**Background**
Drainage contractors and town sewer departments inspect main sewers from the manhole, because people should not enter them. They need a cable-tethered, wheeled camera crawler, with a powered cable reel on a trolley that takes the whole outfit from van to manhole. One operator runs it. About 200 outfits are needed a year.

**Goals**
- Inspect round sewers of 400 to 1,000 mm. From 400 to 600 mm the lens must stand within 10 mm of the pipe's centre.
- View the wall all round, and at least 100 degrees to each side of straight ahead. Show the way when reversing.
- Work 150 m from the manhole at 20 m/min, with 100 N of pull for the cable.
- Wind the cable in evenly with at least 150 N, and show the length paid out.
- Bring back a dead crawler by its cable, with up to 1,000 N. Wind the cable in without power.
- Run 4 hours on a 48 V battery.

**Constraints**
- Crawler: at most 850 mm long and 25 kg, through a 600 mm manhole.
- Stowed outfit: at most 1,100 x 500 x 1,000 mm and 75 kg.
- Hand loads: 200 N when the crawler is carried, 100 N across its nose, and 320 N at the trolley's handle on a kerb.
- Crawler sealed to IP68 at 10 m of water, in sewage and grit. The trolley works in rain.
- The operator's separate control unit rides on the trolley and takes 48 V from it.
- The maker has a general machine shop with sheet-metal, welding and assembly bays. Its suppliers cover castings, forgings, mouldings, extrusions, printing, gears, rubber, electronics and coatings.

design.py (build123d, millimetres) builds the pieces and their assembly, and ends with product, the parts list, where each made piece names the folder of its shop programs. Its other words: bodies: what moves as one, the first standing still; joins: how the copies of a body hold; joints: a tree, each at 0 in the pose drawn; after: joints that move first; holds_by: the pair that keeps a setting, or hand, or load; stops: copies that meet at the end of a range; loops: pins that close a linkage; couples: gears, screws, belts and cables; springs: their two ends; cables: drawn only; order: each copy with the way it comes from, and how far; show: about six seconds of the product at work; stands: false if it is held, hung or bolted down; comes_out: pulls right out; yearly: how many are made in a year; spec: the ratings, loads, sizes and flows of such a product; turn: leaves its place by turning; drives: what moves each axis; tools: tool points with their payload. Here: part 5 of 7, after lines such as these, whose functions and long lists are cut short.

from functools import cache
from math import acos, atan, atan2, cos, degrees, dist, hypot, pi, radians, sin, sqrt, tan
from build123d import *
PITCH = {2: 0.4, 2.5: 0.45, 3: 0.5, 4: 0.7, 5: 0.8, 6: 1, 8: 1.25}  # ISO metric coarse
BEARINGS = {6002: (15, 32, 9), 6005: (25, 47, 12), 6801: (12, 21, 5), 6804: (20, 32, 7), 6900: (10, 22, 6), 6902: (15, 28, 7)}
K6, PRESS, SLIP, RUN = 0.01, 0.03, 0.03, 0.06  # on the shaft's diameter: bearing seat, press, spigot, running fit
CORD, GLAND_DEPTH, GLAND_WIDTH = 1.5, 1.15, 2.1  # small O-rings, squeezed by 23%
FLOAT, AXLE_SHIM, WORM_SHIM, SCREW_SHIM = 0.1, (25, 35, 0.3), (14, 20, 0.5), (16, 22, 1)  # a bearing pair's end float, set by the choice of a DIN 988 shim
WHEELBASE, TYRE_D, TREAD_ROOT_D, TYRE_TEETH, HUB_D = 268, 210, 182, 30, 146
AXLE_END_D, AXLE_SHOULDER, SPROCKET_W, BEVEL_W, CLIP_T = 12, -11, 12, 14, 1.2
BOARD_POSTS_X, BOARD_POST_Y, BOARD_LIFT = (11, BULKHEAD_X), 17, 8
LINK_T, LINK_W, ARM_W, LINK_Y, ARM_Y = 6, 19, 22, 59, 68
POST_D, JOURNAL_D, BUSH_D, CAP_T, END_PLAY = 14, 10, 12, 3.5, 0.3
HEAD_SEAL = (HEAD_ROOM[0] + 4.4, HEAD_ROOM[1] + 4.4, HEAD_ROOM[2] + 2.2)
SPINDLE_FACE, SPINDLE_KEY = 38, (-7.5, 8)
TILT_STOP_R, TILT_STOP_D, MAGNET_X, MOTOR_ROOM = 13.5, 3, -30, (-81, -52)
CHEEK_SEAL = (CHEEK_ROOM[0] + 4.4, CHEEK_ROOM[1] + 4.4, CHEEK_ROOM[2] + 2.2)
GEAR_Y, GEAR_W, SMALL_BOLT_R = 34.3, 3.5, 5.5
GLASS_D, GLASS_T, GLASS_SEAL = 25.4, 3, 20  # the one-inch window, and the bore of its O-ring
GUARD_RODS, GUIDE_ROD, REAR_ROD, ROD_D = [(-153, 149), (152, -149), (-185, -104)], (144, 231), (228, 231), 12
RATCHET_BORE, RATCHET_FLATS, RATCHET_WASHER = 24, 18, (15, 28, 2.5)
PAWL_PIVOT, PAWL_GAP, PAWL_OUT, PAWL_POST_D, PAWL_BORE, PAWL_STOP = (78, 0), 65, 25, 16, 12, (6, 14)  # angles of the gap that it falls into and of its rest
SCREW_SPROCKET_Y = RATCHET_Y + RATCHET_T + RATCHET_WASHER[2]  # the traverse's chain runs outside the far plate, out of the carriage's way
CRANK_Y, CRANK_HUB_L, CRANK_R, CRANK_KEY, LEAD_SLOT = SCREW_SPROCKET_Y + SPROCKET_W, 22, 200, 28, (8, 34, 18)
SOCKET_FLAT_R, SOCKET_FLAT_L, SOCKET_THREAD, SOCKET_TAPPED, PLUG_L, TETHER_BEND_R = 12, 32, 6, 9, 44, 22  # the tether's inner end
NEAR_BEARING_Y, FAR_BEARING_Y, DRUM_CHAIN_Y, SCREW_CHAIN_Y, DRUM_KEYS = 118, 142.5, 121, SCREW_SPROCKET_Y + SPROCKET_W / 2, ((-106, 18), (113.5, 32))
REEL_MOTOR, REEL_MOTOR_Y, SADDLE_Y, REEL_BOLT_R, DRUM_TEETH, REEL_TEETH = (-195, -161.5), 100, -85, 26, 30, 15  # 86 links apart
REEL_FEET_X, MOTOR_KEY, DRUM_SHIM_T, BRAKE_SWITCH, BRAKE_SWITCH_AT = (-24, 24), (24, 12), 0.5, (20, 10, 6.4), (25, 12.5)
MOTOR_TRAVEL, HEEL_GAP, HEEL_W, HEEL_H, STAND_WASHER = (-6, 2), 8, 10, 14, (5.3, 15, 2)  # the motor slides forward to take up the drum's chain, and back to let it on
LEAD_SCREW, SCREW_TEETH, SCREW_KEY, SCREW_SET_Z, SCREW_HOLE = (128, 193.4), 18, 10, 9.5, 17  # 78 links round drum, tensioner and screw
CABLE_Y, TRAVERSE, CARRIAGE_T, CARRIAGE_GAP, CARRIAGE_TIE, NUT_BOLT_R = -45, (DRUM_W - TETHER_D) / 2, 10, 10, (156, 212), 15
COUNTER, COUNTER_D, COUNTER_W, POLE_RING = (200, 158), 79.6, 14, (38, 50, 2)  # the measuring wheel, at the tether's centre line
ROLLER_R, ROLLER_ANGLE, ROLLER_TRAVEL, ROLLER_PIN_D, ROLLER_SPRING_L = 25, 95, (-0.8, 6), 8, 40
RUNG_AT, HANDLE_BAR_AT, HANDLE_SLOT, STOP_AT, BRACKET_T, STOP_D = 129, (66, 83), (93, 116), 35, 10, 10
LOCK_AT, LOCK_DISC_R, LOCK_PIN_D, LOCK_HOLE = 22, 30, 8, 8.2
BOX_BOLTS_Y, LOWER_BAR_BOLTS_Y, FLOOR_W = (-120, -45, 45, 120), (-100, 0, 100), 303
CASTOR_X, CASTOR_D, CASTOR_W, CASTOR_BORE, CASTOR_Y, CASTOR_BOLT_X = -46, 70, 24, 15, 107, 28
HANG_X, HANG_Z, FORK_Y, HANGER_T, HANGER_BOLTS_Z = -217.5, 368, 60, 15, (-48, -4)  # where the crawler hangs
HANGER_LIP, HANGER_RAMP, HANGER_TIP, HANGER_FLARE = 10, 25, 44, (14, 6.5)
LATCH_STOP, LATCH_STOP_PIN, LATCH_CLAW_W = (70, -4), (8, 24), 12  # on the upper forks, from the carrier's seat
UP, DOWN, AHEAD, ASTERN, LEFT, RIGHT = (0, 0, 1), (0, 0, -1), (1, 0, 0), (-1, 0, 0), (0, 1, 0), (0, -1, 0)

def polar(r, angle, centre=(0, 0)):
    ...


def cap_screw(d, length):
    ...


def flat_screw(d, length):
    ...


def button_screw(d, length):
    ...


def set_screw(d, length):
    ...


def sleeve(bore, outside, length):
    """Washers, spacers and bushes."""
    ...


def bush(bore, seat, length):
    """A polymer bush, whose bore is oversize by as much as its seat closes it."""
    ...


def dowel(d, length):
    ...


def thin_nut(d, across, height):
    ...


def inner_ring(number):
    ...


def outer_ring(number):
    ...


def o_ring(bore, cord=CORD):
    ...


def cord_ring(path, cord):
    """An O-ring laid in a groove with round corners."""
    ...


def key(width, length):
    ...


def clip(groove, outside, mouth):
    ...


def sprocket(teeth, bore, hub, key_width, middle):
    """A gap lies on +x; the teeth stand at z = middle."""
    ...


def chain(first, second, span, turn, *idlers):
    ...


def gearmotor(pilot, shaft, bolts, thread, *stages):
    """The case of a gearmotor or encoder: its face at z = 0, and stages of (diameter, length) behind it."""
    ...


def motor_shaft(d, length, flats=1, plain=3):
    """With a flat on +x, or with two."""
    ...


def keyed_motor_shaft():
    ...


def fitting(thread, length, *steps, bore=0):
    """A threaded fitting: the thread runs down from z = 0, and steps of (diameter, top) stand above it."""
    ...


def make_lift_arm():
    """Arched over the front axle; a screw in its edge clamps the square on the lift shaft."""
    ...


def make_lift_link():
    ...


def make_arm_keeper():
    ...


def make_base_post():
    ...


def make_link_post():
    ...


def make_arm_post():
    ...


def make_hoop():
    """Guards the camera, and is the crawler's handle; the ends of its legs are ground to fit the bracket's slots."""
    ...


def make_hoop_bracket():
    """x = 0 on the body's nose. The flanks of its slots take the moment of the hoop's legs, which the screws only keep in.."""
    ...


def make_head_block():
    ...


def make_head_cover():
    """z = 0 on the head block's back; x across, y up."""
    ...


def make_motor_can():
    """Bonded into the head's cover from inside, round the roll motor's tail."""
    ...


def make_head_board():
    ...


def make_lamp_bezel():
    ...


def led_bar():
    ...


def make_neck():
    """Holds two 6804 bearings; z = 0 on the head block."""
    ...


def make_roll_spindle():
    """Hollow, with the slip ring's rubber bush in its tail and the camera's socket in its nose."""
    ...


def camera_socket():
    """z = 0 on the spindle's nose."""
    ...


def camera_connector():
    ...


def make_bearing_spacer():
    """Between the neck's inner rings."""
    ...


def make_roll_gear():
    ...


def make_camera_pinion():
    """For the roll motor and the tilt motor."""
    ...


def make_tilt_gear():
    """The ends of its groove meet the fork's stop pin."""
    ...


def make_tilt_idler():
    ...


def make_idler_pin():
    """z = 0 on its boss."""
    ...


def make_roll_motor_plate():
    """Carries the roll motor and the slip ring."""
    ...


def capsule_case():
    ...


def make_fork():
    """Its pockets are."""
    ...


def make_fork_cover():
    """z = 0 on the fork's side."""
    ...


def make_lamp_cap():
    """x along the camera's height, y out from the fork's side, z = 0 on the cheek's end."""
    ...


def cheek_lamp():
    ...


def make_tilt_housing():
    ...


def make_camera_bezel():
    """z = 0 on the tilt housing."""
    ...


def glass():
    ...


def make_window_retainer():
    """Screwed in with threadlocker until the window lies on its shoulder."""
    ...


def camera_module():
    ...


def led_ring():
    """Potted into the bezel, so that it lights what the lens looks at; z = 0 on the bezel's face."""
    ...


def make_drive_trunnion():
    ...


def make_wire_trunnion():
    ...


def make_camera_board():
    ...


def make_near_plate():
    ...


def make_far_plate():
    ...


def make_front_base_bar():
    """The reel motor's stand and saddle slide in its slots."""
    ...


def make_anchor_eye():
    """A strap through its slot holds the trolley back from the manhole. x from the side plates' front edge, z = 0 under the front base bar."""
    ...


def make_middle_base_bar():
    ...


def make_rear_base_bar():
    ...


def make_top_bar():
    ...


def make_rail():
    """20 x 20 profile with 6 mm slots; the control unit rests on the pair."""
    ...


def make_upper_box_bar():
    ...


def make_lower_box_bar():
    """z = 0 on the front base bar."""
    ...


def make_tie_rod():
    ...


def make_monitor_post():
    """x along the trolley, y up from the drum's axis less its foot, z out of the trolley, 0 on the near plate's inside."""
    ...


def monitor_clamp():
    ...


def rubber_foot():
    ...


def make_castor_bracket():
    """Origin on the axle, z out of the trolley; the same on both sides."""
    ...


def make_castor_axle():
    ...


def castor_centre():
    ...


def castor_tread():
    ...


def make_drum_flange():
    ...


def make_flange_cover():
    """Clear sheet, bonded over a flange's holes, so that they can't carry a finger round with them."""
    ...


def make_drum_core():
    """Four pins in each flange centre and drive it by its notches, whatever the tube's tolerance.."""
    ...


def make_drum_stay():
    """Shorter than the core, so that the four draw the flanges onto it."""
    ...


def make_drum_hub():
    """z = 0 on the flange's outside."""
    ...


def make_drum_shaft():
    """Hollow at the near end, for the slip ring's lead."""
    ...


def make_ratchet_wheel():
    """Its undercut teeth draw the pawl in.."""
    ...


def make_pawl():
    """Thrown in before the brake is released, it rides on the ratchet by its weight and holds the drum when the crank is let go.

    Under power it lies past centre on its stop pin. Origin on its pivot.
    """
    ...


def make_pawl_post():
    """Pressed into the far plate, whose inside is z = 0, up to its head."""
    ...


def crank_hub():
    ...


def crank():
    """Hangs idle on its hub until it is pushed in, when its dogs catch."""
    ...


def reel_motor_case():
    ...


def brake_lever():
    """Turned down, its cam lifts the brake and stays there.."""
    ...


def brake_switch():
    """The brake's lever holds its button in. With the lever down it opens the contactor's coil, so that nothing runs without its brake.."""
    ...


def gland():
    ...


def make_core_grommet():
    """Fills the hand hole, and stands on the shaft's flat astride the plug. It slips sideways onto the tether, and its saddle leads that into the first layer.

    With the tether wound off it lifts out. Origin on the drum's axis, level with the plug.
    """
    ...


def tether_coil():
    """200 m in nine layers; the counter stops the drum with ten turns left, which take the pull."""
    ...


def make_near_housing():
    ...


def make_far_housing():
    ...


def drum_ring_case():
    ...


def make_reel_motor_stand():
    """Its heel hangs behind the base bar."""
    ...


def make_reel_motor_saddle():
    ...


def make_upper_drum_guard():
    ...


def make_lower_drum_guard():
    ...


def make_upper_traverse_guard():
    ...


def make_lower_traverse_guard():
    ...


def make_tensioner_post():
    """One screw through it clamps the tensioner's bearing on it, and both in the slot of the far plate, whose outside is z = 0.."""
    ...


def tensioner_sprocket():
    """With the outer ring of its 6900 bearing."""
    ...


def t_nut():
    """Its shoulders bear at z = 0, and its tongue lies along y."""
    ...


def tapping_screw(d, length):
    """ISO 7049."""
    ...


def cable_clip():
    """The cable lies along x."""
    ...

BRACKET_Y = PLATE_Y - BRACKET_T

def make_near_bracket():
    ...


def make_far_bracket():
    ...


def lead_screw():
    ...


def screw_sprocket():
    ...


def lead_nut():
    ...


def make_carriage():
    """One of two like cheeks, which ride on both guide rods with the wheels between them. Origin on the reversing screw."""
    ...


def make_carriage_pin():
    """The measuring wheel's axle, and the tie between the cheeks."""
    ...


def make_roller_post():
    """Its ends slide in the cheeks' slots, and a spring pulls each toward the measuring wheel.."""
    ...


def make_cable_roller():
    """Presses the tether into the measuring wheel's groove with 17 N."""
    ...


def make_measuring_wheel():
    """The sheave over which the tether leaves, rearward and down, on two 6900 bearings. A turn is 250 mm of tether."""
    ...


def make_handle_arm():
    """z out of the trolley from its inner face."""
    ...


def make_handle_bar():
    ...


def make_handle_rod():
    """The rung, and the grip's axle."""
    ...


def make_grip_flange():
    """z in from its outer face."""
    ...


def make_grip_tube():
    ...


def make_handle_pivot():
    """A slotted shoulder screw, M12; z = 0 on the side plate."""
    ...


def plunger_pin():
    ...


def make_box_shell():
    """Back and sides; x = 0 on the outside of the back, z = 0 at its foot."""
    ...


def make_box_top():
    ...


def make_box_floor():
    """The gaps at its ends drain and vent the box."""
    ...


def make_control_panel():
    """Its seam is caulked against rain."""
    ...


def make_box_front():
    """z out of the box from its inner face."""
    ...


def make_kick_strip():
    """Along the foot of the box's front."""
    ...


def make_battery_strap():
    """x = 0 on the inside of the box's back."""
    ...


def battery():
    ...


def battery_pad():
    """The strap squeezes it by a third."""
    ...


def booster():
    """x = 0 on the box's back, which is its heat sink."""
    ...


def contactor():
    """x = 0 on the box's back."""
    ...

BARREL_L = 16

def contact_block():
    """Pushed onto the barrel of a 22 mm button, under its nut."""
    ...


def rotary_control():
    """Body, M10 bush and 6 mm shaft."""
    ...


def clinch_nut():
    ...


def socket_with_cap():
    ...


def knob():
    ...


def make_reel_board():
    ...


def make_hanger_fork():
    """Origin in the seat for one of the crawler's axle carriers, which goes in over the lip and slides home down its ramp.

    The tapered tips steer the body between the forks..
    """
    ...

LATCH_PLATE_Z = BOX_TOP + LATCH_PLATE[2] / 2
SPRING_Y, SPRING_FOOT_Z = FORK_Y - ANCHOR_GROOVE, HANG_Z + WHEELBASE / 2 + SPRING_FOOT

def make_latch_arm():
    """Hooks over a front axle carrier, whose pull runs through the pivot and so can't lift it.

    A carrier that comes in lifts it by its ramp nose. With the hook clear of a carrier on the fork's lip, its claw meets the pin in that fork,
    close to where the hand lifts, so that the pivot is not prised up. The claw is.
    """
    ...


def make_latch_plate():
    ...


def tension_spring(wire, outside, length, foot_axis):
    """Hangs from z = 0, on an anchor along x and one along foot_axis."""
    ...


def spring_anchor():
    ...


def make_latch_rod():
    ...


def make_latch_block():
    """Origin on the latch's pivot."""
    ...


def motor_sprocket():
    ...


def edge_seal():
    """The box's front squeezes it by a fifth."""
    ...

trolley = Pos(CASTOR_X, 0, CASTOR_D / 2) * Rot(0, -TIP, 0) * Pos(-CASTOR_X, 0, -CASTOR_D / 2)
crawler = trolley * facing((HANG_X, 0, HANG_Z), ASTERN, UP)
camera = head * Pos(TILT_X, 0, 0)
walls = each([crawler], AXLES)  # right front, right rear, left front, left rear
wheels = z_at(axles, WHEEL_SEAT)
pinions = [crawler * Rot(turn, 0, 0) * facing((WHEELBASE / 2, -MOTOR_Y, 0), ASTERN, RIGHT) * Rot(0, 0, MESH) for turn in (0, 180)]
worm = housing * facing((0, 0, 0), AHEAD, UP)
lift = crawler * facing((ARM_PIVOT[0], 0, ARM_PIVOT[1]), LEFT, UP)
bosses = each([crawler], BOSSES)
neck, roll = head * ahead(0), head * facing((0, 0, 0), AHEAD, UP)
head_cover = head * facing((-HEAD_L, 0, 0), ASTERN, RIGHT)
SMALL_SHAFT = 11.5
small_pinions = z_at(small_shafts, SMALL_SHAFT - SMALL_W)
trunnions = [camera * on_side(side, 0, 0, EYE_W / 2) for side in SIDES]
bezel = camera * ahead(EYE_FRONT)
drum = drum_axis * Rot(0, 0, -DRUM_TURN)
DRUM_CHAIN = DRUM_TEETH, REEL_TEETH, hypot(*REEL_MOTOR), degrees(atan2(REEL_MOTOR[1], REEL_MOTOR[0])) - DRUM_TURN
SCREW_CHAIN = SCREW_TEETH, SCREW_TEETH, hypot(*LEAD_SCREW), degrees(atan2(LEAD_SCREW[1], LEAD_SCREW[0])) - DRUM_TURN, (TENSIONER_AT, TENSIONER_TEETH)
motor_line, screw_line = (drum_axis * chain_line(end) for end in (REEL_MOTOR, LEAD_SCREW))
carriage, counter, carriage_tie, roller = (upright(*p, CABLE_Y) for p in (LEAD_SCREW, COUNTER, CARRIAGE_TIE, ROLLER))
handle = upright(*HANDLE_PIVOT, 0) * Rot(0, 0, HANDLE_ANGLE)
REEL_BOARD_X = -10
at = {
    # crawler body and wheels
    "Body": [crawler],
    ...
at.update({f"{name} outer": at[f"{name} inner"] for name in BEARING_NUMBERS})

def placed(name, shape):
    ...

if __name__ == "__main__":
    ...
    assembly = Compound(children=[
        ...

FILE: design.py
        *placed("Lift bearing inner", inner_ring(6902)),  # Lift bearing inner
        *placed("Lift bearing outer", outer_ring(6902)),  # Lift bearing outer
        *placed("Boss screw", flat_screw(3, 8)),  # Boss screw
        *placed("Lift arm", make_lift_arm()),  # Lift arm
        *placed("Arm keeper", make_arm_keeper()),  # Arm keeper
        *placed("Shaft end screw", flat_screw(5, 12)),  # Shaft end screw
        *placed("Keeper screw", flat_screw(3, 10)),  # Keeper screw
        *placed("Arm clamp screw", cap_screw(3, 12)),  # Arm clamp screw
        *placed("Lift link", make_lift_link()),  # Lift link
        *placed("Pivot bush", bush(JOURNAL_D, BUSH_D, LINK_T)),  # Pivot bush
        *placed("Base post", make_base_post()),  # Base post
        *placed("Link post", make_link_post()),  # Link post
        *placed("Arm post", make_arm_post()),  # Arm post
        *placed("Base post screw", flat_screw(5, 20)),  # Base post screw
        *placed("Link post screw", flat_screw(5, 45)),  # Link post screw
        *placed("Arm post screw", flat_screw(5, 55)),  # Arm post screw
        *placed("Hoop bracket", make_hoop_bracket()),  # Hoop bracket
        *placed("Hoop bracket screw", cap_screw(5, 20)),  # Hoop bracket screw
        *placed("Hoop", make_hoop()),  # Hoop
        *placed("Hoop screw", button_screw(4, 14)),  # Hoop screw
        *placed("Head block", make_head_block()),  # Head block
        *placed("Head cover", make_head_cover()),  # Head cover
        *placed("Head seal", cord_ring(HEAD_SEAL, CORD)),  # Head seal
        *placed("Head cover screw", flat_screw(3, 8)),  # Head cover screw
        *placed("Head connector", fitting(12, 7, (17, 3), (15, 12), (9, 17))),  # Head connector
        *placed("Motor can", make_motor_can()),  # Motor can
        *placed("Head board", make_head_board()),  # Head board
        *placed("Head board spacer", sleeve(2.7, 5, BOARD_LIFT)),  # Head board spacer
        *placed("Head board screw", cap_screw(2.5, 14)),  # Head board screw
        *placed("Lamp bar", led_bar()),  # Lamp bar
        *placed("Lamp O-ring", o_ring(4)),  # Lamp O-ring
        *placed("Lamp bezel", make_lamp_bezel()),  # Lamp bezel
        *placed("Lamp screw", flat_screw(3, 18)),  # Lamp screw
        *placed("Wire way plug", set_screw(5, 5)),  # Wire way plug
        *placed("Purge washer", sleeve(6.4, 12, 1.6)),  # Purge washer
        *placed("Purge screw", button_screw(6, 8)),  # Purge screw
        *placed("Neck", make_neck()),  # Neck
        *placed("Neck screw", cap_screw(3, 12)),  # Neck screw
        *placed("Roll bearing inner", inner_ring(6804)),  # Roll bearing inner
        *placed("Roll bearing outer", outer_ring(6804)),  # Roll bearing outer
        *placed("Bearing spacer", make_bearing_spacer()),  # Bearing spacer
        *placed("Roll spindle", make_roll_spindle()),  # Roll spindle
        *placed("Rotary O-ring", o_ring(20.2)),  # Rotary O-ring
        *placed("Spindle O-ring", o_ring(19.3)),  # Spindle O-ring
        *placed("Spindle screw", set_screw(4, 12)),  # Spindle screw
        *placed("Camera socket", camera_socket()),  # Camera socket
        *placed("Camera plug", camera_connector()),  # Camera plug
        *placed("Spindle bush", sleeve(7.85, 11.1, 6)),  # Spindle bush
        *placed("Spindle key", key(3, SPINDLE_KEY[1])),  # Spindle key
        *placed("Roll gear", make_roll_gear()),  # Roll gear
        *placed("Spindle circlip", clip(19, 24, 4)),  # Spindle circlip
        *placed("Roll motor plate", make_roll_motor_plate()),  # Roll motor plate
        *placed("Roll plate screw", cap_screw(2.5, 6)),  # Roll plate screw
        *placed("Camera slip ring", capsule_case()),  # Camera slip ring
        *placed("Camera slip ring rotor", dowel(8 - RUN, 14.3)),  # Camera slip ring rotor
        *placed("Slip ring screw", cap_screw(2, 4)),  # Slip ring screw
        *placed("Camera motor", gearmotor(5.95, 3, (SMALL_BOLT_R, 2, 0, 0), 2, (16, 36), (15.5, 20))),  # Camera motor
        *placed("Camera motor shaft", motor_shaft(3 - SLIP, SMALL_SHAFT)),  # Camera motor shaft
        *placed("Camera motor screw", flat_screw(2, 5)),  # Camera motor screw
        *placed("Camera pinion", make_camera_pinion()),  # Camera pinion
        *placed("Camera pinion set screw", set_screw(2, 3)),  # Camera pinion set screw
        *placed("Fork", make_fork()),  # Fork
        *placed("Fork cover", make_fork_cover()),  # Fork cover
        *placed("Fork seal", cord_ring(CHEEK_SEAL, CORD)),  # Fork seal
        *placed("Fork cover screw", button_screw(2.5, 8)),  # Fork cover screw
        *placed("Lamp cap", make_lamp_cap()),  # Lamp cap
        *placed("Cheek lamp", cheek_lamp()),  # Cheek lamp
        *placed("Lamp cap screw", cap_screw(2.5, 12)),  # Lamp cap screw
        *placed("Camera board", make_camera_board()),  # Camera board
        *placed("Camera board screw", cap_screw(2, 5)),  # Camera board screw
        *placed("Tilt housing", make_tilt_housing()),  # Tilt housing
        *placed("Drive trunnion", make_drive_trunnion()),  # Drive trunnion
        *placed("Wire trunnion", make_wire_trunnion()),  # Wire trunnion
        *placed("Trunnion O-ring", o_ring(9.35)),  # Trunnion O-ring
        *placed("Tilt bearing inner", inner_ring(6801)),  # Tilt bearing inner
        *placed("Tilt bearing outer", outer_ring(6801)),  # Tilt bearing outer
        *placed("Tilt gear", make_tilt_gear()),  # Tilt gear
        *placed("Tilt stop pin", dowel(TILT_STOP_D, 8)),  # Tilt stop pin
        *placed("Tilt magnet", dowel(6, 3)),  # Tilt magnet
        *placed("Tilt idler", make_tilt_idler()),  # Tilt idler
        *placed("Idler pin", make_idler_pin()),  # Idler pin
        *placed("Idler screw", flat_screw(2.5, 10)),  # Idler screw
        *placed("Camera bezel", make_camera_bezel()),  # Camera bezel
        *placed("Bezel screw", flat_screw(2.5, 10)),  # Bezel screw
        *placed("Lens lamp", led_ring()),  # Lens lamp
        *placed("Window", glass()),  # Window
        *placed("Window O-ring", o_ring(GLASS_SEAL)),  # Window O-ring
        *placed("Window retainer", make_window_retainer()),  # Window retainer
        *placed("Camera module", camera_module()),  # Camera module
        *placed("Module screw", cap_screw(2, 6)),  # Module screw
        *placed("Near plate", make_near_plate()),  # Near plate
        *placed("Far plate", make_far_plate()),  # Far plate
        *placed("Front base bar", make_front_base_bar()),  # Front base bar
        *placed("Middle base bar", make_middle_base_bar()),  # Middle base bar
        *placed("Rear base bar", make_rear_base_bar()),  # Rear base bar
        *placed("Top bar", make_top_bar()),  # Top bar
        *placed("Rail", make_rail()),  # Rail
        *placed("Rail screw", button_screw(5, 20)),  # Rail screw
        *placed("Upper box bar", make_upper_box_bar()),  # Upper box bar
        *placed("Lower box bar", make_lower_box_bar()),  # Lower box bar
        *placed("Base screw", cap_screw(5, 20)),  # Base screw
        *placed("Tie rod", make_tie_rod()),  # Tie rod
        *placed("Bar screw", flat_screw(5, 16)),  # Bar screw
        *placed("Rod screw", flat_screw(5, 16)),  # Rod screw
        *placed("Box bar screw", flat_screw(4, 14)),  # Box bar screw
        *placed("Housing screw", flat_screw(4, 14)),  # Housing screw
        *placed("Near plate screw", flat_screw(4, 14)),  # Near plate screw
        *placed("Monitor post", make_monitor_post()),  # Monitor post
        *placed("Monitor clamp", monitor_clamp()),  # Monitor clamp
        *placed("Foot", rubber_foot()),  # Foot
        *placed("Foot screw", cap_screw(6, 20)),  # Foot screw
        *placed("Anchor eye", make_anchor_eye()),  # Anchor eye
        *placed("Anchor screw", cap_screw(5, 16)),  # Anchor screw
        *placed("Drum shaft", make_drum_shaft()),  # Drum shaft
        *placed("Drum core", make_drum_core()),  # Drum core
        *placed("Core pin", dowel(4, 8)),  # Core pin
        *placed("Drum connector", fitting(12, SOCKET_THREAD, (16, 4), (12, 12), (11.5, 34), (9, PLUG_L))),  # Drum connector
        *placed("Core grommet", make_core_grommet()),  # Core grommet
        *placed("Tether coil", tether_coil()),  # Tether coil
        *placed("Drum stay", make_drum_stay()),  # Drum stay
        *placed("Drum flange", make_drum_flange()),  # Drum flange
        *placed("Stay screw", flat_screw(5, 14)),  # Stay screw
        *placed("Drum hub", make_drum_hub()),  # Drum hub
        *placed("Drum hub screw", flat_screw(5, 10)),  # Drum hub screw
        *placed("Near drum key", key(8, DRUM_KEYS[0][1])),  # Near drum key
        *placed("Far drum key", key(8, DRUM_KEYS[1][1])),  # Far drum key
        *placed("Drum sprocket", sprocket(DRUM_TEETH, 25.04, 44, 8, DRUM_CHAIN_Y - NEAR_BEARING_Y)),  # Drum sprocket
        *placed("Traverse sprocket", sprocket(SCREW_TEETH, 14, 30, 5, SPROCKET_W / 2)),  # Traverse sprocket
        *placed("Drum spacer", sleeve(25.1, 32, FAR_BEARING_Y - DRUM_SHIM_T - NEAR_BEARING_Y - SPROCKET_W)),  # Drum spacer
        *placed("Drum shim", sleeve(25.1, 35, DRUM_SHIM_T)),  # Drum shim
        *placed("Flange cover", make_flange_cover()),  # Flange cover
        *placed("Ratchet wheel", make_ratchet_wheel()),  # Ratchet wheel
        *placed("Ratchet washer", sleeve(*RATCHET_WASHER)),  # Ratchet washer
        *placed("Pawl", make_pawl()),  # Pawl
        *placed("Pawl post", make_pawl_post()),  # Pawl post
        *placed("Pawl stop", dowel(*PAWL_STOP)),  # Pawl stop
        *placed("Pawl screw", flat_screw(5, 12)),  # Pawl screw
        *placed("Drum bearing inner", inner_ring(6005)),  # Drum bearing inner
        *placed("Drum bearing outer", outer_ring(6005)),  # Drum bearing outer
        *placed("Near housing", make_near_housing()),  # Near housing
        *placed("Far housing", make_far_housing()),  # Far housing
        *placed("Drum slip ring", drum_ring_case()),  # Drum slip ring
        *placed("Drum slip ring rotor", dowel(12 - RUN, 25)),  # Drum slip ring rotor
        *placed("Drum shaft bush", sleeve(11.85, 16.1, 12)),  # Drum shaft bush
        *placed("Crank key", key(5, CRANK_KEY)),  # Crank key
        *placed("Crank hub", crank_hub()),  # Crank hub
        *placed("Crank", crank()),  # Crank
        *placed("Crank screw", flat_screw(5, 12)),  # Crank screw
        *placed("Reel motor", reel_motor_case()),  # Reel motor
        *placed("Reel motor shaft", keyed_motor_shaft()),  # Reel motor shaft
        *placed("Brake lever", brake_lever()),  # Brake lever
        *placed("Brake switch", brake_switch()),  # Brake switch
        *placed("Reel motor stand", make_reel_motor_stand()),  # Reel motor stand
        *placed("Reel motor saddle", make_reel_motor_saddle()),  # Reel motor saddle
        *placed("Stand washer", sleeve(*STAND_WASHER)),  # Stand washer
        *placed("Stand screw", cap_screw(5, 25)),  # Stand screw
        *placed("Chain adjusting screw", cap_screw(5, 30)),  # Chain adjusting screw
        *placed("Reel motor screw", cap_screw(5, 20)),  # Reel motor screw
        *placed("Motor sprocket", motor_sprocket()),  # Motor sprocket
        *placed("Motor key", key(5, MOTOR_KEY[1])),  # Motor key
        *placed("Sprocket set screw", set_screw(4, 6)),  # Sprocket set screw
        *placed("Drum chain", chain(*DRUM_CHAIN)),  # Drum chain
        *placed("Traverse chain", chain(*SCREW_CHAIN)),  # Traverse chain
        *placed("Tensioner nut", t_nut()),  # Tensioner nut
        *placed("Tensioner post", make_tensioner_post()),  # Tensioner post
        *placed("Tensioner bearing", inner_ring(6900)),  # Tensioner bearing
        *placed("Tensioner sprocket", tensioner_sprocket()),  # Tensioner sprocket
        *placed("Tensioner screw", flat_screw(5, 35)),  # Tensioner screw
        *placed("Upper drum guard", make_upper_drum_guard()),  # Upper drum guard
        *placed("Lower drum guard", make_lower_drum_guard()),  # Lower drum guard
        *placed("Upper traverse guard", make_upper_traverse_guard()),  # Upper traverse guard
        *placed("Lower traverse guard", make_lower_traverse_guard()),  # Lower traverse guard
        *placed("Guard screw", tapping_screw(3.5, 16)),  # Guard screw
        *placed("Traverse guard screw", cap_screw(4, 20)),  # Traverse guard screw
        *placed("Cable clip", cable_clip()),  # Cable clip
        *placed("Near bracket", make_near_bracket()),  # Near bracket
        *placed("Far bracket", make_far_bracket()),  # Far bracket
        *placed("Reversing screw", lead_screw()),  # Reversing screw
        *placed("Screw bearing inner", inner_ring(6900)),  # Screw bearing inner
        *placed("Screw bearing outer", outer_ring(6900)),  # Screw bearing outer
        *placed("Screw shim", sleeve(*SCREW_SHIM)),  # Screw shim
        *placed("Screw sprocket", screw_sprocket()),  # Screw sprocket
        *placed("Screw spacer", sleeve(10.1, 13, SCREW_SPROCKET_Y - BRACKET_Y - BEARINGS[6900][2])),  # Screw spacer
        *placed("Screw key", key(3, SCREW_KEY)),  # Screw key
        *placed("Traverse set screw", set_screw(3, 6)),  # Traverse set screw
        *placed("Carriage", make_carriage()),  # Carriage
        *placed("Carriage pin", make_carriage_pin()),  # Carriage pin
        *placed("Carriage spacer", sleeve(10.1, 13, 2 * CARRIAGE_GAP)),  # Carriage spacer
        *placed("Wheel spacer", sleeve(10.1, 13, CARRIAGE_GAP - 6)),  # Wheel spacer
        *placed("Carriage screw", flat_screw(5, 12)),  # Carriage screw
        *placed("Reversing nut", lead_nut()),  # Reversing nut
        *placed("Nut screw", cap_screw(3, 12)),  # Nut screw
        *placed("Guide bush", bush(ROD_D + RUN, 14, CARRIAGE_T)),  # Guide bush
        *placed("Length encoder", fitting(8, CARRIAGE_T, (12, 3), (9, 9))),  # Length encoder
        *placed("Measuring wheel", make_measuring_wheel()),  # Measuring wheel
        *placed("Pole ring", sleeve(*POLE_RING)),  # Pole ring
        *placed("Counter bearing inner", inner_ring(6900)),  # Counter bearing inner
        *placed("Counter bearing outer", outer_ring(6900)),  # Counter bearing outer
        *placed("Roller post", make_roller_post()),  # Roller post
        *placed("Cable roller", make_cable_roller()),  # Cable roller
        *placed("Roller anchor", spring_anchor()),  # Roller anchor
        *placed("Roller spring", tension_spring(0.8, 8, ROLLER_SPRING_L, AHEAD)),  # Roller spring
        *placed("Handle arm", make_handle_arm()),  # Handle arm
        *placed("Handle bar", make_handle_bar()),  # Handle bar
        *placed("Handle rod", make_handle_rod()),  # Handle rod
        *placed("Handle screw", flat_screw(5, 16)),  # Handle screw
        *placed("Grip flange", make_grip_flange()),  # Grip flange
        *placed("Grip tube", make_grip_tube()),  # Grip tube
        *placed("Handle pivot", make_handle_pivot()),  # Handle pivot
        *placed("Handle stop", dowel(STOP_D, 16)),  # Handle stop
        *placed("Index plunger", fitting(12, 15.5, (17, 5), (12, 12), bore=LOCK_PIN_D + 0.1)),  # Index plunger
        *placed("Index plunger pin", plunger_pin()),  # Index plunger pin
        *placed("Box shell", make_box_shell()),  # Box shell
        *placed("Box top", make_box_top()),  # Box top
        *placed("Box floor", make_box_floor()),  # Box floor
        *placed("Control panel", make_control_panel()),  # Control panel
        *placed("Panel screw", button_screw(4, 10)),  # Panel screw
        *placed("Button nut", thin_nut(22, 27, 5)),  # Button nut
        *placed("Contact block", contact_block()),  # Contact block
        *placed("Speed potentiometer", rotary_control()),  # Speed potentiometer
        *placed("Mode switch", rotary_control()),  # Mode switch
        *placed("Knob nut", thin_nut(10, 14, 2.5)),  # Knob nut
        *placed("Lamp nut", thin_nut(8, 10, 2.5)),  # Lamp nut
        *placed("Stop button", fitting(22, BARREL_L, (29, 5), (18, 11), (36, 21))),  # Stop button
        *placed("Speed knob", knob()),  # Speed knob
        *placed("Mode knob", knob()),  # Mode knob
        *placed("Main switch", fitting(22, BARREL_L, (29, 5), (30, 14))),  # Main switch
        *placed("Power lamp", fitting(8, 20, (12, 3), (9, 8))),  # Power lamp
        *placed("Box screw", cap_screw(5, 25)),  # Box screw
        *placed("Box front", make_box_front()),  # Box front
        *placed("Box front screw", flat_screw(5, 20)),  # Box front screw
        *placed("Kick strip", make_kick_strip()),  # Kick strip
        *placed("Kick strip screw", flat_screw(3, 14)),  # Kick strip screw
        *placed("Edge seal", edge_seal()),  # Edge seal
        *placed("Fuse holder", fitting(20, 30, (30, 3), (28, 6))),  # Fuse holder
        *placed("Capped socket", socket_with_cap()),  # Capped socket
        *placed("Socket nut", thin_nut(20, 24, 5)),  # Socket nut
        *placed("Charging socket", fitting(16, 18, (22, 3), (17, 6), (21, 13))),  # Charging socket
        *placed("Charging socket nut", thin_nut(16, 20, 5)),  # Charging socket nut
        *placed("Box gland", gland()),  # Box gland
        *placed("Gland nut", thin_nut(12, 15, 4)),  # Gland nut
        *placed("Battery", battery()),  # Battery
        *placed("Battery strap", make_battery_strap()),  # Battery strap
        *placed("Battery pad", battery_pad()),  # Battery pad
        *placed("Strap nut", clinch_nut()),  # Strap nut
        *placed("Strap screw", button_screw(4, 6)),  # Strap screw
        *placed("Tether converter", booster()),  # Tether converter
        *placed("Tether converter screw", button_screw(3, 8)),  # Tether converter screw
        *placed("Contactor", contactor()),  # Contactor
        *placed("Contactor nut", clinch_nut()),  # Contactor nut
        *placed("Contactor screw", button_screw(4, 6)),  # Contactor screw
        *placed("Reel board", make_reel_board()),  # Reel board
        *placed("Reel board standoff", sleeve(3, 4.2, -REEL_BOARD_X)),  # Reel board standoff
        *placed("Reel board screw", cap_screw(3, 10)),  # Reel board screw
        *placed("Castor bracket", make_castor_bracket()),  # Castor bracket
        *placed("Castor screw", flat_screw(5, 16)),  # Castor screw
        *placed("Castor axle", make_castor_axle()),  # Castor axle
        *placed("Castor spacer", sleeve(CASTOR_BORE + 0.1, 20, FLOOR_W / 2 - CASTOR_Y - CASTOR_W - 0.5)),  # Castor spacer
        *placed("Castor centre", castor_centre()),  # Castor centre
        *placed("Castor tread", castor_tread()),  # Castor tread
        *placed("Hanger fork", make_hanger_fork()),  # Hanger fork
        *placed("Hanger screw", cap_screw(6, 20)),  # Hanger screw
        *placed("Latch block", make_latch_block()),  # Latch block
        *placed("Latch block screw", cap_screw(4, 16)),  # Latch block screw
        *placed("Latch rod", make_latch_rod()),  # Latch rod
        *placed("Latch stop", dowel(*LATCH_STOP_PIN)),  # Latch stop
        *placed("Latch arm", make_latch_arm()),  # Latch arm
        *placed("Latch plate", make_latch_plate()),  # Latch plate
        *placed("Spring anchor", spring_anchor()),  # Spring anchor
        *placed("Latch spring", tension_spring(1.2, 11, LATCH_PLATE_Z - SPRING_FOOT_Z, LEFT)),  # Latch spring
        *placed("Latch rod screw", button_screw(5, 14)),  # Latch rod screw
        *placed("Latch plate screw", button_screw(4, 12)),  # Latch plate screw
    ])


# ---------------------------------------------------------------- the product
AL, AL_SHEET, AL_PROFILE, POM = "aluminium 6061-T6", "aluminium 5052-H32", "aluminium 6063-T6", "acetal (POM)"
S303, S304, S316, S420 = "stainless steel 303", "stainless steel 304", "stainless steel 316", "stainless steel 420"  # what is turned and goes into the sewer is 316
BLUE, BRIGHT_BLUE, LIGHT_BLUE, BLACK = "#14689a anodised", "#2394d6 anodised", "#4db4e6 anodised", "#202024 anodised"
BARE, STEELY, STAINLESS, GREY, WHITE = "aluminium", "#a39a8e metal", "stainless steel", "#adb2b4 paint", "#e4e2de paint"
WHITE_PLASTIC, BLACK_PLASTIC, RED_PLASTIC, TETHER_BLUE = "white plastic", "black plastic", "#b8322e plastic", "#4a8ad8 plastic"
DRIVE_MOTOR = "geared DC motor 32 mm, 36 V 73 W, 10700 rpm, 111:1, with encoder"
LIFT_MOTOR = "geared DC motor 32 mm, 36 V 15 W, 10600 rpm, 400:1"
CAMERA_MOTOR = "geared DC motor 16 x 56 mm, 12 V 2 W, 690:1, with encoder and slip clutch"
REEL_MOTOR_NAME = "geared DC motor 63 mm, 48 V 150 W, 3000 rpm, planetary 36:1, with encoder, 20 Nm slip clutch and spring-applied brake with hand release and its sealed microswitch"
LIFT_POT, ENCODER = "hollow-shaft potentiometer 10k, bore 17", "two-channel magnetic read head M8, 5 V, IP67"
CAMERA_RING, DRUM_RING = "capsule slip ring 12.5 mm, 12 ways, 2 A", "slip ring 40 mm, 8 ways, 250 V 5 A"
LIP_SEAL, THRUST_BEARING = "pressure shaft seal 18 x 26 x 4, 3 bar, with stainless spring", "thrust ball bearing F10-18M, 10 x 18 x 5.5"

REVERSER, PLUNGER, CASTOR = "stainless self-reversing lead screw 16 x 6.5, stroke 203.5, with follower nut", "spring index plunger M12, pin 8", "trolley wheel 70 x 24, bore 15"
CRANK = "safety hand crank 200 with idling dog hub, bore 14 with keyway"
CHAIN_IDLER = "idler sprocket 05B, 17 teeth, on a 2RS ball bearing 10 x 22 x 6"


def made(folder, material, finish, **more):
    return {"folder": folder, "material": material, "finish": finish, **more}


def screw(name, finish=STAINLESS):
    """All are stainless, the black ones too; those in metal go in with medium threadlocker."""
    return {"bought": name, "finish": finish, "material": S304}


def unit(name, finish, grams, **more):
    return {"bought": name, "finish": finish, "grams": grams, **more}


def steel(name, **more):
    return {"bought": name, "finish": "steel", "material": "steel C45", **more}


def rubber(name):
    return {"bought": name, "finish": "black rubber", "material": "rubber NBR"}


def plastic(name, material="PA6"):
    return {"bought": name, "finish": WHITE_PLASTIC, "material": material}


def point(frame, *spot):
    return [round(v, 4) for v in (frame * Pos(*spot or (0, 0, 0))).position]


def heading(frame, way=UP):
    return [round(v, 6) for v in (frame * Pos(*way)).position - frame.position]


def threads(places, d, depth, pitch=None, male=False):
    return [{"male": male, "d": d, "pitch": pitch or PITCH[d], "from": point(p), "to": point(p, 0, 0, -depth)} for p in places]


def fitted(name, finish, grams, d, pitch, length):
    return unit(name, finish, grams, threads=threads([Pos()], d, length, pitch, male=True))


def copies(*wanted):
    """Each is a name for all its copies, or (name, number, ...)."""
    wanted = [(w, *range(1, len(at[w]) + 1)) if isinstance(w, str) else w for w in wanted]
    return [f"{name}-{number}" for name, *numbers in wanted for number in numbers]


def span(name, first, count):
    return name, *range(first, first + count)


def place_of(copy):
    name, _, number = copy.rpartition("-")
    return at[name][int(number) - 1]


def put(*wanted, way=UP, travel=40, frame=None):
    """Steps that bring these copies in from a direction of their own frame, or of the one given."""
    steps = {}
    for copy in copies(*wanted):
        steps.setdefault(tuple(heading(frame or place_of(copy), way)), []).append(copy)
    return [{"put": names, "from": list(source), "travel": travel} for source, names in steps.items()]


def together(*wanted, way=UP, travel=40):
    """The parts of one bought unit."""
    names = copies(*wanted)
    return [{"put": names, "from": heading(place_of(names[0]), way), "travel": travel}]


def bearing(name, number, way=UP, travel=60):
    return together((f"{name} inner", number), (f"{name} outer", number), way=way, travel=travel)


def group(name, steps, frame, *moves):
    """Built aside, then brought in; the moves lead from its place outward."""
    return [{"group": name, "steps": steps}, {"put": [f"@{name}"], "path": [heading(frame, move) for move in moves]}]


def via(copy, frame, *moves):
    return [{"put": [copy], "path": [heading(frame, move) for move in moves]}]


def laid(*wanted, how="threaded"):
    return [{"put": [copy], "in_place": how} for copy in copies(*wanted)]


def axle_name(n):
    return ("Trailing axle", "Drive axle")[n % 2], (n + 1) // 2


def wheel_body(n):
    own = [("Drive key", (n + 1) // 2), ("Bevel wheel", (n + 1) // 2)] if n % 2 else [("Short key", n // 2)]
    return copies(axle_name(n), *own, *[(name, n) for name in ("Seal sleeve", "Wheel key", "Axle sprocket", "Axle clip", "Wheel flange", "Hub", "Tyre", "End cap", "Axle screw")],
                  span("Axle bearing inner", 2 * n - 1, 2), span("Wheel pin", 3 * n - 2, 3), span("Wheel screw", 3 * n - 2, 3))


def seal_steps(n):
    return [*put(("Shaft seal", n)), *put(("Outer shaft seal", n), way=DOWN)]


def axle_steps(n):
    """A drive axle is pushed into its sprocket and bevel wheel, which are held in mesh; a trailing axle gets its sprocket afterwards."""
    out = -1 if n < 3 else 1
    cartridge = [*put(axle_name(n)), *bearing("Axle bearing", 2 * n - 1, DOWN), *bearing("Axle bearing", 2 * n), *put(("Seal sleeve", n)), *put(("Axle carrier", n), travel=80), *seal_steps(n),
                 *put(("Spigot O-ring", n), way=DOWN, travel=50), *put(("Drive key", (n + 1) // 2) if n % 2 else ("Short key", n // 2), ("Wheel key", n))]
    steps = [*put(("Axle shim", n)), *group(f"axle {n}", cartridge, walls[n - 1], (0, 0, 60)), *put(span("Carrier screw", 6 * n - 5, 6))]
    if n % 2:
        steps = via(f"Bevel wheel-{(n + 1) // 2}", crawler, (0, 7 * out, 0), (0, 0, 130)) + via(f"Axle sprocket-{n}", crawler, (0, 0, 130)) + steps
    else:
        steps += via(f"Axle sprocket-{n}", crawler, (0, -38 * out, 0), (0, 0, 130))
    return steps + put(("Axle clip", n), way=ASTERN, travel=120)


def boss_steps(n):
    boss = [*put(("Lift boss", n)), *seal_steps(4 + n), *put(("Boss O-ring", n), way=DOWN)]
    return [*bearing("Lift bearing", n), *put(("Seal sleeve", 4 + n)), *group(f"boss {n}", boss, bosses[n - 1], (0, 0, 40))]


def pinion_steps(n):
    pinion = [*put(("Bevel pinion", n)), *bearing("Pinion bearing", 2 * n - 1)]
    return [*group(f"pinion {n}", pinion, pinions[n - 1], (0, 0, -45)), *bearing("Pinion bearing", 2 * n), *put(("Chain shoe", n), way=DOWN, travel=60), *put(("Shoe pin", n))]


def wheel_steps(n):
    flange = [*put(("Wheel flange", n)), *put(span("Wheel pin", 3 * n - 2, 3))]
    return [*group(f"flange {n}", flange, wheels[n - 1], (0, 0, 40)), *put(("End cap", n)), *put(("Axle screw", n)),
            *group(f"wheel {n}", [*put(("Hub", n)), *put(("Tyre", n))], wheels[n - 1], (0, 0, 40)), *put(span("Wheel screw", 3 * n - 2, 3))]


def motor_steps(name, n):
    return together((name, n), (f"{name} shaft", n), way=DOWN, travel=45)


def lift_side_steps(n):
    arm, link = [*put(("Lift arm", n)), *put(("Pivot bush", n))], [*put(("Lift link", n)), *put(span("Pivot bush", 2 * n + 1, 2))]
    return [*group(f"link {n}", link, bosses[n - 1], (0, 0, 30)), *put(("End cap", 4 + n)), *put(("Base post screw", n)),
            *group(f"arm {n}", arm, bosses[n - 1], (0, 0, 30)), *put(("Arm keeper", n)), *put(("Shaft end screw", n), ("Keeper screw", n), ("Arm clamp screw", n))]


def small_pinion_steps(n):
    return group(f"small pinion {n}", [*put(("Camera pinion", n)), *put(("Camera pinion set screw", n))], small_pinions[n - 1], (0, 0, 20))


def trunnion_steps(n):
    pin = [*put((("Drive trunnion", "Wire trunnion")[n - 1], 1)), *bearing("Tilt bearing", n, DOWN), *laid(("Trunnion O-ring", n), how="opened")]
    return group(f"trunnion {n}", pin, trunnions[n - 1], (0, 0, 30))


def flange_steps(n, travel):
    return group(f"drum flange {n}", [*put(("Drum flange", n)), *put(span("Core pin", 4 * n - 3, 4), way=DOWN)], drum, (0, 0, travel))


def forward_up(angle, length=1):
    x, z = polar(length, 180 - angle)
    return x, 0, z


WHEEL_DRIVE_STEPS = [
    *put("Motor bulkhead"), *put("Bulkhead pin", "Diamond pin", way=DOWN), *pinion_steps(1), *pinion_steps(2), *put("Shoe nut"), *put("Shoe screw"),
    *group("drive motors", [*put("Drive motor plate"), *motor_steps("Drive motor", 1), *motor_steps("Drive motor", 2), *put("Drive motor screw")], crawler, (-30, 0, 0)), *put("Drive plate screw", travel=120)]
WORM_STEPS = [*put("Worm"), *bearing("Worm bearing", 1, DOWN), *bearing("Worm bearing", 2), *[step for n in (1, 2) for step in together(("Thrust bearing", n), ("Thrust bearing seat", n))]]
WORM_DRIVE_STEPS = [
    *put("Worm housing"), *put("Worm shim", way=DOWN, travel=70), *group("worm", WORM_STEPS, worm, (0, 0, -70)),
    *group("lift motor", [*put("Lift motor plate"), *motor_steps("Lift motor", 1), *put("Lift motor screw")], worm, (0, 0, -30)), *put("Motor plate screw", travel=100)]
EYE_STEPS = [*put("Camera bezel"), *put("Lens lamp"), *put("Window O-ring"), *put("Window"), *put("Window retainer"), *put("Camera module", way=DOWN), *put("Module screw", travel=60), *put(("Spigot O-ring", 6), way=DOWN, travel=70)]
# Leads go through trunnion, spindle and drum shaft with bare crimp contacts, which then click into their plugs. Every plug is in before its cover goes on.
CAMERA_STEPS = [
    *put("Fork"), *put("Camera plug", way=DOWN), *put("Tilt stop pin"), *group("tilt housing", [*put("Tilt housing"), *put("Tilt magnet")], camera, (80, 0, 0)), *trunnion_steps(1), *trunnion_steps(2), *group("eye", EYE_STEPS, bezel, (0, 0, 70)), *put("Bezel screw"),
    *together(("Camera motor", 2), ("Camera motor shaft", 2), way=DOWN, travel=80), *put(("Camera motor screw", 3, 4)), *small_pinion_steps(2), *put("Tilt gear"), *put("Tilt idler"), *put("Idler pin"), *put("Idler screw"),
    *put("Camera board"), *put("Camera board screw"), *put(("Lamp O-ring", 3, 4)), *put("Cheek lamp"), *put("Lamp cap"), *put("Lamp cap screw"), *put("Fork seal"), *put("Fork cover"), *put("Fork cover screw"), *put(("Purge washer", 2)), *put(("Purge screw", 2))]
SPINDLE_STEPS = [*put("Roll spindle"), *put("Spindle bush", way=DOWN), *laid("Rotary O-ring", "Spindle O-ring", how="opened")]
NECK_STEPS = [*put("Neck"), *bearing("Roll bearing", 2, DOWN), *put("Bearing spacer", way=DOWN), *bearing("Roll bearing", 1, DOWN), *put(("Spigot O-ring", 5), way=DOWN)]
ROLL_DRIVE_STEPS = [*put("Roll motor plate"), *motor_steps("Camera motor", 1), *put(("Camera motor screw", 1, 2)), *small_pinion_steps(1), *together("Camera slip ring", "Camera slip ring rotor", way=DOWN), *put("Slip ring screw")]
HEAD_STEPS = [
    *put("Head block"), *put(("Lamp O-ring", 1, 2)), *put("Lamp bar"), *put("Lamp bezel"), *put("Lamp screw"), *put("Wire way plug"), *put(("Purge washer", 1)), *put(("Purge screw", 1)),
    *group("neck", NECK_STEPS, neck, (0, 0, 40)), *put("Neck screw"), *group("spindle", SPINDLE_STEPS, neck, (0, 0, 50)), *via("Spindle key-1", roll, (2.5, 0, 0), (0, 0, -60)), *put("Roll gear", way=DOWN, travel=60), *put("Spindle circlip", way=DOWN, travel=60),
    *group("roll drive", ROLL_DRIVE_STEPS, neck, (0, 0, -60)), *put("Roll plate screw", travel=50), *put("Camera socket"), *put("Head board spacer", travel=50), *put("Head board", travel=50), *put("Head board screw", travel=50),
    *put("Head seal"), *group("head cover", [*put("Head cover"), *put("Motor can", way=DOWN), *put("Head connector")], head_cover, (0, 0, 40)), *put("Head cover screw"), *put("Link post", "Arm post"),
    *group("camera", CAMERA_STEPS, neck, (0, 0, 30)), *put("Spindle screw")]
CRAWLER_STEPS = [
    *put("Body"), *put("Wear strip", travel=130), *group("wheel drives", WHEEL_DRIVE_STEPS, crawler, (0, 0, 130)), *put("Toe washer", travel=130), *put("Bulkhead screw", "Toe screw", travel=130),
    *[step for n in (1, 2, 3, 4) for step in axle_steps(n)], *laid("Wheel chain"),
    *group("worm drive", WORM_DRIVE_STEPS, crawler, (0, 0, 90)), *put("Worm housing screw", travel=80), *put("Worm wheel", way=AHEAD, travel=70),
    *together("Lift potentiometer", "Lift potentiometer rotor", way=AHEAD, travel=60), *put("Potentiometer screw", travel=60),
    *group("lift shaft", [*put("Lift shaft"), *put("Lift key")], lift, (0, 0, -140)), *put("Worm wheel set screw", travel=50),
    *boss_steps(1), *boss_steps(2),
    *put("Boss screw"), *put("Tether connector", "Rear camera", "Fill valve"), *put("Board spacer", travel=60), *put("Main board", travel=60), *put("Main board screw", travel=60),
    *put("Lid seal"), *group("lid", [*put("Lid"), *put("Lid connector"), *put("Crawler converter", way=DOWN), *put("Crawler converter screw")], crawler, (0, 0, 30)), *put("Lid screw"), *put("Hoop bracket", way=AHEAD), *put("Hoop bracket screw"),
    *put("Base post"), *lift_side_steps(1), *group("head", HEAD_STEPS, crawler, (0, 12, 0), (0, 0, 160)), *lift_side_steps(2), *put(span("End cap", 7, 4)), *put("Link post screw", "Arm post screw", travel=70),
    *put("Hoop", way=AHEAD, travel=280), *put("Hoop screw"), *[step for n in (1, 2, 3, 4) for step in wheel_steps(n)]]
DRUM_STEPS = [
    *put("Drum shaft"), *put("Near drum key", "Far drum key"), *put("Drum shaft bush", way=DOWN), *put(("Drum hub", 2), travel=120), *flange_steps(2, -260), *put(span("Drum hub screw", 5, 4)),
    *put("Drum stay", way=DOWN), *put(span("Stay screw", 5, 4)), *put("Drum connector"), *put("Drum core", way=DOWN, travel=260), *put("Core grommet", way=ASTERN, travel=80),
    *flange_steps(1, -50), *put(span("Stay screw", 1, 4)), *put(("Drum hub", 1), travel=50), *put(span("Drum hub screw", 1, 4)), *laid("Tether coil", how="wound"),
    *put("Flange cover", travel=100), *put("Drum sprocket", travel=100), *put("Drum spacer", travel=80), *put("Drum shim", travel=70), *bearing("Drum bearing", 1), *bearing("Drum bearing", 2, travel=70)]
COUNTER_STEPS = [*put("Measuring wheel"), *bearing("Counter bearing", 1, DOWN), *bearing("Counter bearing", 2), *put("Pole ring")]
TRAVERSE_STEPS = [
    *put(("Carriage", 2)), *put(("Guide bush", 3, 4)), *put("Length encoder"), *put("Carriage pin"), *put(("End cap", 12, 14)), *put(("Carriage screw", 2, 4)),
    *put("Carriage spacer", ("Wheel spacer", 2), frame=carriage), *group("measuring wheel", COUNTER_STEPS, carriage, (0, 0, 40)), *put(("Wheel spacer", 1)), *put("Roller post"), *put("Cable roller"),
    *group("near cheek", [*put(("Carriage", 1)), *put(("Guide bush", 1, 2))], carriage, (0, 0, 30)), *put(("End cap", 11, 13)), *put(("Carriage screw", 1, 3)), *put("Roller anchor"), *put("Roller spring", way=AHEAD),
    *together("Reversing nut", "Reversing screw", way=DOWN, travel=270), *put("Nut screw"), *bearing("Screw bearing", 1), *bearing("Screw bearing", 2)]
PANEL_STEPS = [
    *put("Control panel"), *put("Stop button", "Main switch", "Power lamp"), *put("Button nut", "Lamp nut", way=DOWN), *put("Contact block", "Speed potentiometer", "Mode switch", way=DOWN),
    *put("Knob nut"), *put("Speed knob", "Mode knob"), *put("Box top", way=DOWN, travel=60), *put("Panel screw")]
BASE_STEPS = [*put("Front base bar"), *put("Reel motor saddle", way=LEFT),
              *group("reel motor", [*put("Reel motor stand"), *together("Reel motor", "Reel motor shaft", "Brake lever", "Brake switch", way=DOWN, travel=45), *put("Reel motor screw"), *put("Motor key"), *put("Motor sprocket"), *put("Sprocket set screw")], trolley, (0, 0, 60)),
              *put("Stand washer"), *put("Stand screw"), *put("Chain adjusting screw")]
HANDLE_STEPS = [
    *put(("Handle arm", 2)), *put("Handle bar", "Handle rod", frame=handle), *put(span("Handle screw", 5, 4)),
    *group("grip", [*put("Grip tube"), *put("Grip flange", way=DOWN)], handle, (0, 0, 300)), *put(("Handle arm", 1)), *put(span("Handle screw", 1, 4)), *put(("Pivot bush", 7, 8))]
CASTOR_STEPS = [*put("Castor axle"), *[step for n in (1, 2) for step in together(("Castor centre", n), ("Castor tread", n), travel=60)], *put("Castor spacer")]
FLOOR_STEPS = [*put("Box floor"), *put(("Castor bracket", 1)), *group("castors", CASTOR_STEPS, trolley, (0, 0, -60)), *put(("Castor bracket", 2)), *put("Castor screw")]
BOX_STEPS = [
    *put("Box shell"), *put("Strap nut", "Contactor nut"), *put("Reel board standoff", way=DOWN), *put("Box gland"), *put("Gland nut", way=DOWN),
    *put("Tether converter", "Contactor", way=ASTERN, travel=110), *put("Tether converter screw", "Contactor screw", travel=100), *put("Fuse holder", "Capped socket", "Charging socket"), *put("Socket nut", "Charging socket nut", way=DOWN),
    *put("Reel board"), *put("Reel board screw"), *group("box floor", FLOOR_STEPS, trolley, (-110, 0, 0)),
    *group("box top", PANEL_STEPS, trolley, (0, 0, 60)), *put("Upper box bar", "Lower box bar", way=AHEAD), *put("Box screw")]
LATCH_STEPS = [*put("Latch rod"), *put(("Latch block", 1)), *put(("Latch block", 2), way=DOWN), *put(("Latch arm", 1)), *put("Latch plate", way=LEFT), *put(("Latch arm", 2), way=DOWN), *put("Latch rod screw", "Latch plate screw")]
NEAR_PLATE_STEPS = [*put("Near plate"), *together("Drum slip ring", "Drum slip ring rotor"), *put("Near housing"), *put("Monitor post", way=DOWN), *put("Near plate screw", span("Housing screw", 1, 4)), *put("Monitor clamp")]
ORDER = [
    *put("Far plate"), *put("Pawl post", way=DOWN), *put("Pawl stop"), *put("Far housing"), *put(span("Housing screw", 5, 4)), *group("far bracket", [*put("Far bracket"), *put(("Handle stop", 3, 4), way=DOWN)], trolley, (0, -30, 0)), *put(("Handle pivot", 2)),
    *put("Tensioner nut", way=DOWN), *put("Tensioner post"), *together("Tensioner bearing", "Tensioner sprocket"), *put(("End cap", 17)), *put("Tensioner screw"),
    *group("base", BASE_STEPS, trolley, (0, -40, 0)), *put("Middle base bar", "Rear base bar", way=RIGHT),
    *group("top frame", [*put(("Top bar", 1)), *put("Rail"), *put(("Top bar", 2), way=AHEAD), *put("Rail screw")], trolley, (0, -40, 0)),
    *group("drum", DRUM_STEPS, trolley, (0, -380, 0)), *group("traverse", TRAVERSE_STEPS, trolley, (0, -360, 0)), *laid("Drum chain"),
    *via("Upper drum guard-1", motor_line, (0, 56, 0), (260, 220, 0)), *via("Lower drum guard-1", motor_line, (0, -40, 0), (-380, -320, 0)), *put("Guard screw"), *put("Tie rod", travel=330),
    *group("handle", HANDLE_STEPS, trolley, (0, -8, 0), (150, 0, 0)), *group("near bracket", [*put("Near bracket"), *put(("Handle stop", 1, 2), "Screw shim", way=DOWN)], trolley, (0, -30, 0)),
    *group("near plate", NEAR_PLATE_STEPS, trolley, (0, -50, 0)), *put("Bar screw", "Rod screw"), *put(("Handle pivot", 1)), *together("Index plunger", "Index plunger pin"), *put("Foot", way=DOWN), *put("Foot screw"), *put("Anchor eye", way=DOWN), *put("Anchor screw"),
    *put("Ratchet wheel", way=DOWN, travel=50), *put("Ratchet washer", "Screw spacer"), *put("Crank key", "Screw key"), *put("Traverse sprocket", "Screw sprocket"), *put("Traverse set screw"), *laid("Traverse chain"),
    *via("Upper traverse guard-1", screw_line, (0, -69, 0), (0, 0, 50)), *via("Lower traverse guard-1", screw_line, (0, 29, 0), (0, 0, 50)), *put("Traverse guard screw"),
    *put("Pawl", way=DOWN), *together("Crank hub", "Crank"), *put(("End cap", 15, 16)), *put("Crank screw", "Pawl screw"),
    *group("box", BOX_STEPS, trolley, (-60, 0, 0)), *put("Box bar screw", "Base screw"),
    *put("Battery", way=ASTERN, travel=110), *group("strap", [*put("Battery strap"), *put("Battery pad", way=AHEAD, travel=80)], trolley, (-110, 0, 0)), *put("Strap screw", travel=100), *put("Edge seal", way=ASTERN),
    *group("box front", [*put("Box front"), *put("Hanger fork", way=ASTERN), *put("Hanger screw"), *put("Latch stop")], trolley, (-40, 0, 0)), *put("Box front screw"), *put("Kick strip"), *put("Kick strip screw"),
    *group("crawler", CRAWLER_STEPS, trolley, forward_up(HANGER_RAMP, 200)), *group("latch", LATCH_STEPS, trolley, (-36, 0, 40), (0, 0, 70)), *put("Latch block screw"), *put("Spring anchor"), *put("Latch spring", way=ASTERN, travel=30), *put("Cable clip", travel=12)]


def pressed(first, second, how="press"):
    first, second = copies(*first), copies(*second)
    return [[a, b, how] for a, b in zip(first, [name for name in second for _ in range(len(first) // len(second))], strict=True)]


def hinge(name, on, moves, frame, way=UP, **more):
    return {"name": name, "type": "hinge", "on": on, "moves": moves, "at": point(frame), "axis": heading(frame, way), **more}


def couple(follows, drive, first, second, **more):
    return {"follows": follows, "drive": drive, "between": [first, second], **more}


WHEEL_NAMES = ["right front wheel", "right rear wheel", "left front wheel", "left rear wheel"]
SET_DOWN, DRIVE_ON = 260, 420
WHEEL_TURN = degrees(DRIVE_ON / (TYRE_D / 2))
TURN_Z = CASTOR_D / 2 + ((TYRE_D - CASTOR_D) / 2 + (CASTOR_X - HANG_X) * sin(radians(HANGER_RAMP))) / cos(radians(HANGER_RAMP))

BODIES = {
    "near castor": copies(("Castor centre", 1), ("Castor tread", 1)),
    "drum": copies("Drum shaft", "Drum core", "Core pin", "Drum connector", "Drum shaft bush", "Crank key", "Crank hub", "Crank screw", ("End cap", 15), "Drum spacer", "Flange cover", "Ratchet wheel", "Ratchet washer",
                   "Core grommet", "Tether coil", "Drum stay", "Drum flange", "Stay screw", "Drum hub", "Drum hub screw", "Near drum key", "Far drum key", "Drum sprocket", "Traverse sprocket", "Drum shim", "Drum bearing inner", "Drum slip ring rotor"),
    "pawl": copies("Pawl"),
    "reel rotor": copies("Reel motor shaft", "Motor key", "Motor sprocket", "Sprocket set screw"),
    "reversing screw": copies("Reversing screw", "Screw bearing inner", "Screw sprocket", "Screw spacer", "Screw key", "Traverse set screw"),
    "tensioner sprocket": copies("Tensioner sprocket"),
    "crank": copies("Crank"),
    "brake lever": copies("Brake lever"),
    "carriage": copies("Carriage", "Carriage pin", "Carriage spacer", "Wheel spacer", "Carriage screw", span("End cap", 11, 4), "Reversing nut", "Nut screw", "Guide bush", "Length encoder", "Counter bearing inner",
                       ("Roller anchor", 3, 4), "Roller spring"),
    "measuring wheel": copies("Measuring wheel", "Pole ring", "Counter bearing outer"),
    "roller post": copies("Roller post", ("Roller anchor", 1, 2)),
    "cable roller": copies("Cable roller"),
    "handle": copies("Handle arm", "Handle bar", "Handle rod", "Handle screw", ("Pivot bush", 7, 8)),
    "grip": copies("Grip flange", "Grip tube"),
    "plunger": copies("Index plunger pin"),
    "far castor": copies(("Castor centre", 2), ("Castor tread", 2)),
    "latch": copies("Latch rod", "Latch arm", "Latch plate", "Latch rod screw", "Latch plate screw", ("Spring anchor", 1)),
    "crawler": copies(
        "Body", "Lid", "Lid seal", "Lid screw", "Lid connector", "Crawler converter", "Crawler converter screw", "Tether connector", "Rear camera", "Fill valve", "Axle carrier", "Axle shim", "Carrier screw", span("Spigot O-ring", 1, 4), "Axle bearing outer", "Shaft seal", "Outer shaft seal",
        "Wheel chain", "Wear strip", "Chain shoe", "Shoe pin", "Shoe screw", "Shoe nut", "Bulkhead pin", "Diamond pin", "Toe washer", "Toe screw", "Drive motor plate", "Drive plate screw", "Pinion bearing outer", "Thrust bearing seat", "Worm shim",
        "Motor bulkhead", "Bulkhead screw", "Drive motor", "Drive motor screw", "Main board", "Board spacer", "Main board screw", "Worm housing", "Worm housing screw", "Worm bearing outer", "Lift motor plate", "Lift motor",
        "Lift motor screw", "Motor plate screw", "Lift potentiometer", "Potentiometer screw", "Lift boss", "Boss O-ring", "Lift bearing outer", "Boss screw", "Base post", "Base post screw", ("End cap", 5, 6),
        "Hoop bracket", "Hoop bracket screw", "Hoop", "Hoop screw"),
    **{name: wheel_body(n) for n, name in enumerate(WHEEL_NAMES, 1)},
    **{name: copies(("Drive motor shaft", n), ("Bevel pinion", n), span("Pinion bearing inner", 2 * n - 1, 2)) for n, name in ((1, "right pinion"), (2, "left pinion"))},
    "worm": copies("Worm", "Worm bearing inner", "Thrust bearing", "Lift motor shaft"),
    "arms": copies("Worm wheel", "Worm wheel set screw", "Lift shaft", "Lift key", "Lift potentiometer rotor", "Lift bearing inner", "Lift arm", "Arm keeper", "Shaft end screw", "Keeper screw", "Arm clamp screw", ("Seal sleeve", 5, 6), ("Pivot bush", 1, 2)),
    "right link": copies(("Lift link", 1), ("Pivot bush", 3, 4)),
    "left link": copies(("Lift link", 2), ("Pivot bush", 5, 6)),
    "head": copies(
        "Head block", "Head cover", "Head seal", "Head cover screw", "Head connector", "Lamp bar", ("Lamp O-ring", 1, 2), "Lamp bezel", "Lamp screw", "Wire way plug", ("Purge washer", 1), ("Purge screw", 1), "Neck", "Neck screw", ("Spigot O-ring", 5),
        "Motor can", "Head board", "Head board spacer", "Head board screw",
        "Roll bearing outer", "Roll motor plate", "Roll plate screw", "Camera slip ring", "Slip ring screw", ("Camera motor", 1), ("Camera motor screw", 1, 2), "Link post", "Arm post", "Link post screw", "Arm post screw", span("End cap", 7, 4)),
    "roll pinion": copies(("Camera motor shaft", 1), ("Camera pinion", 1), ("Camera pinion set screw", 1)),
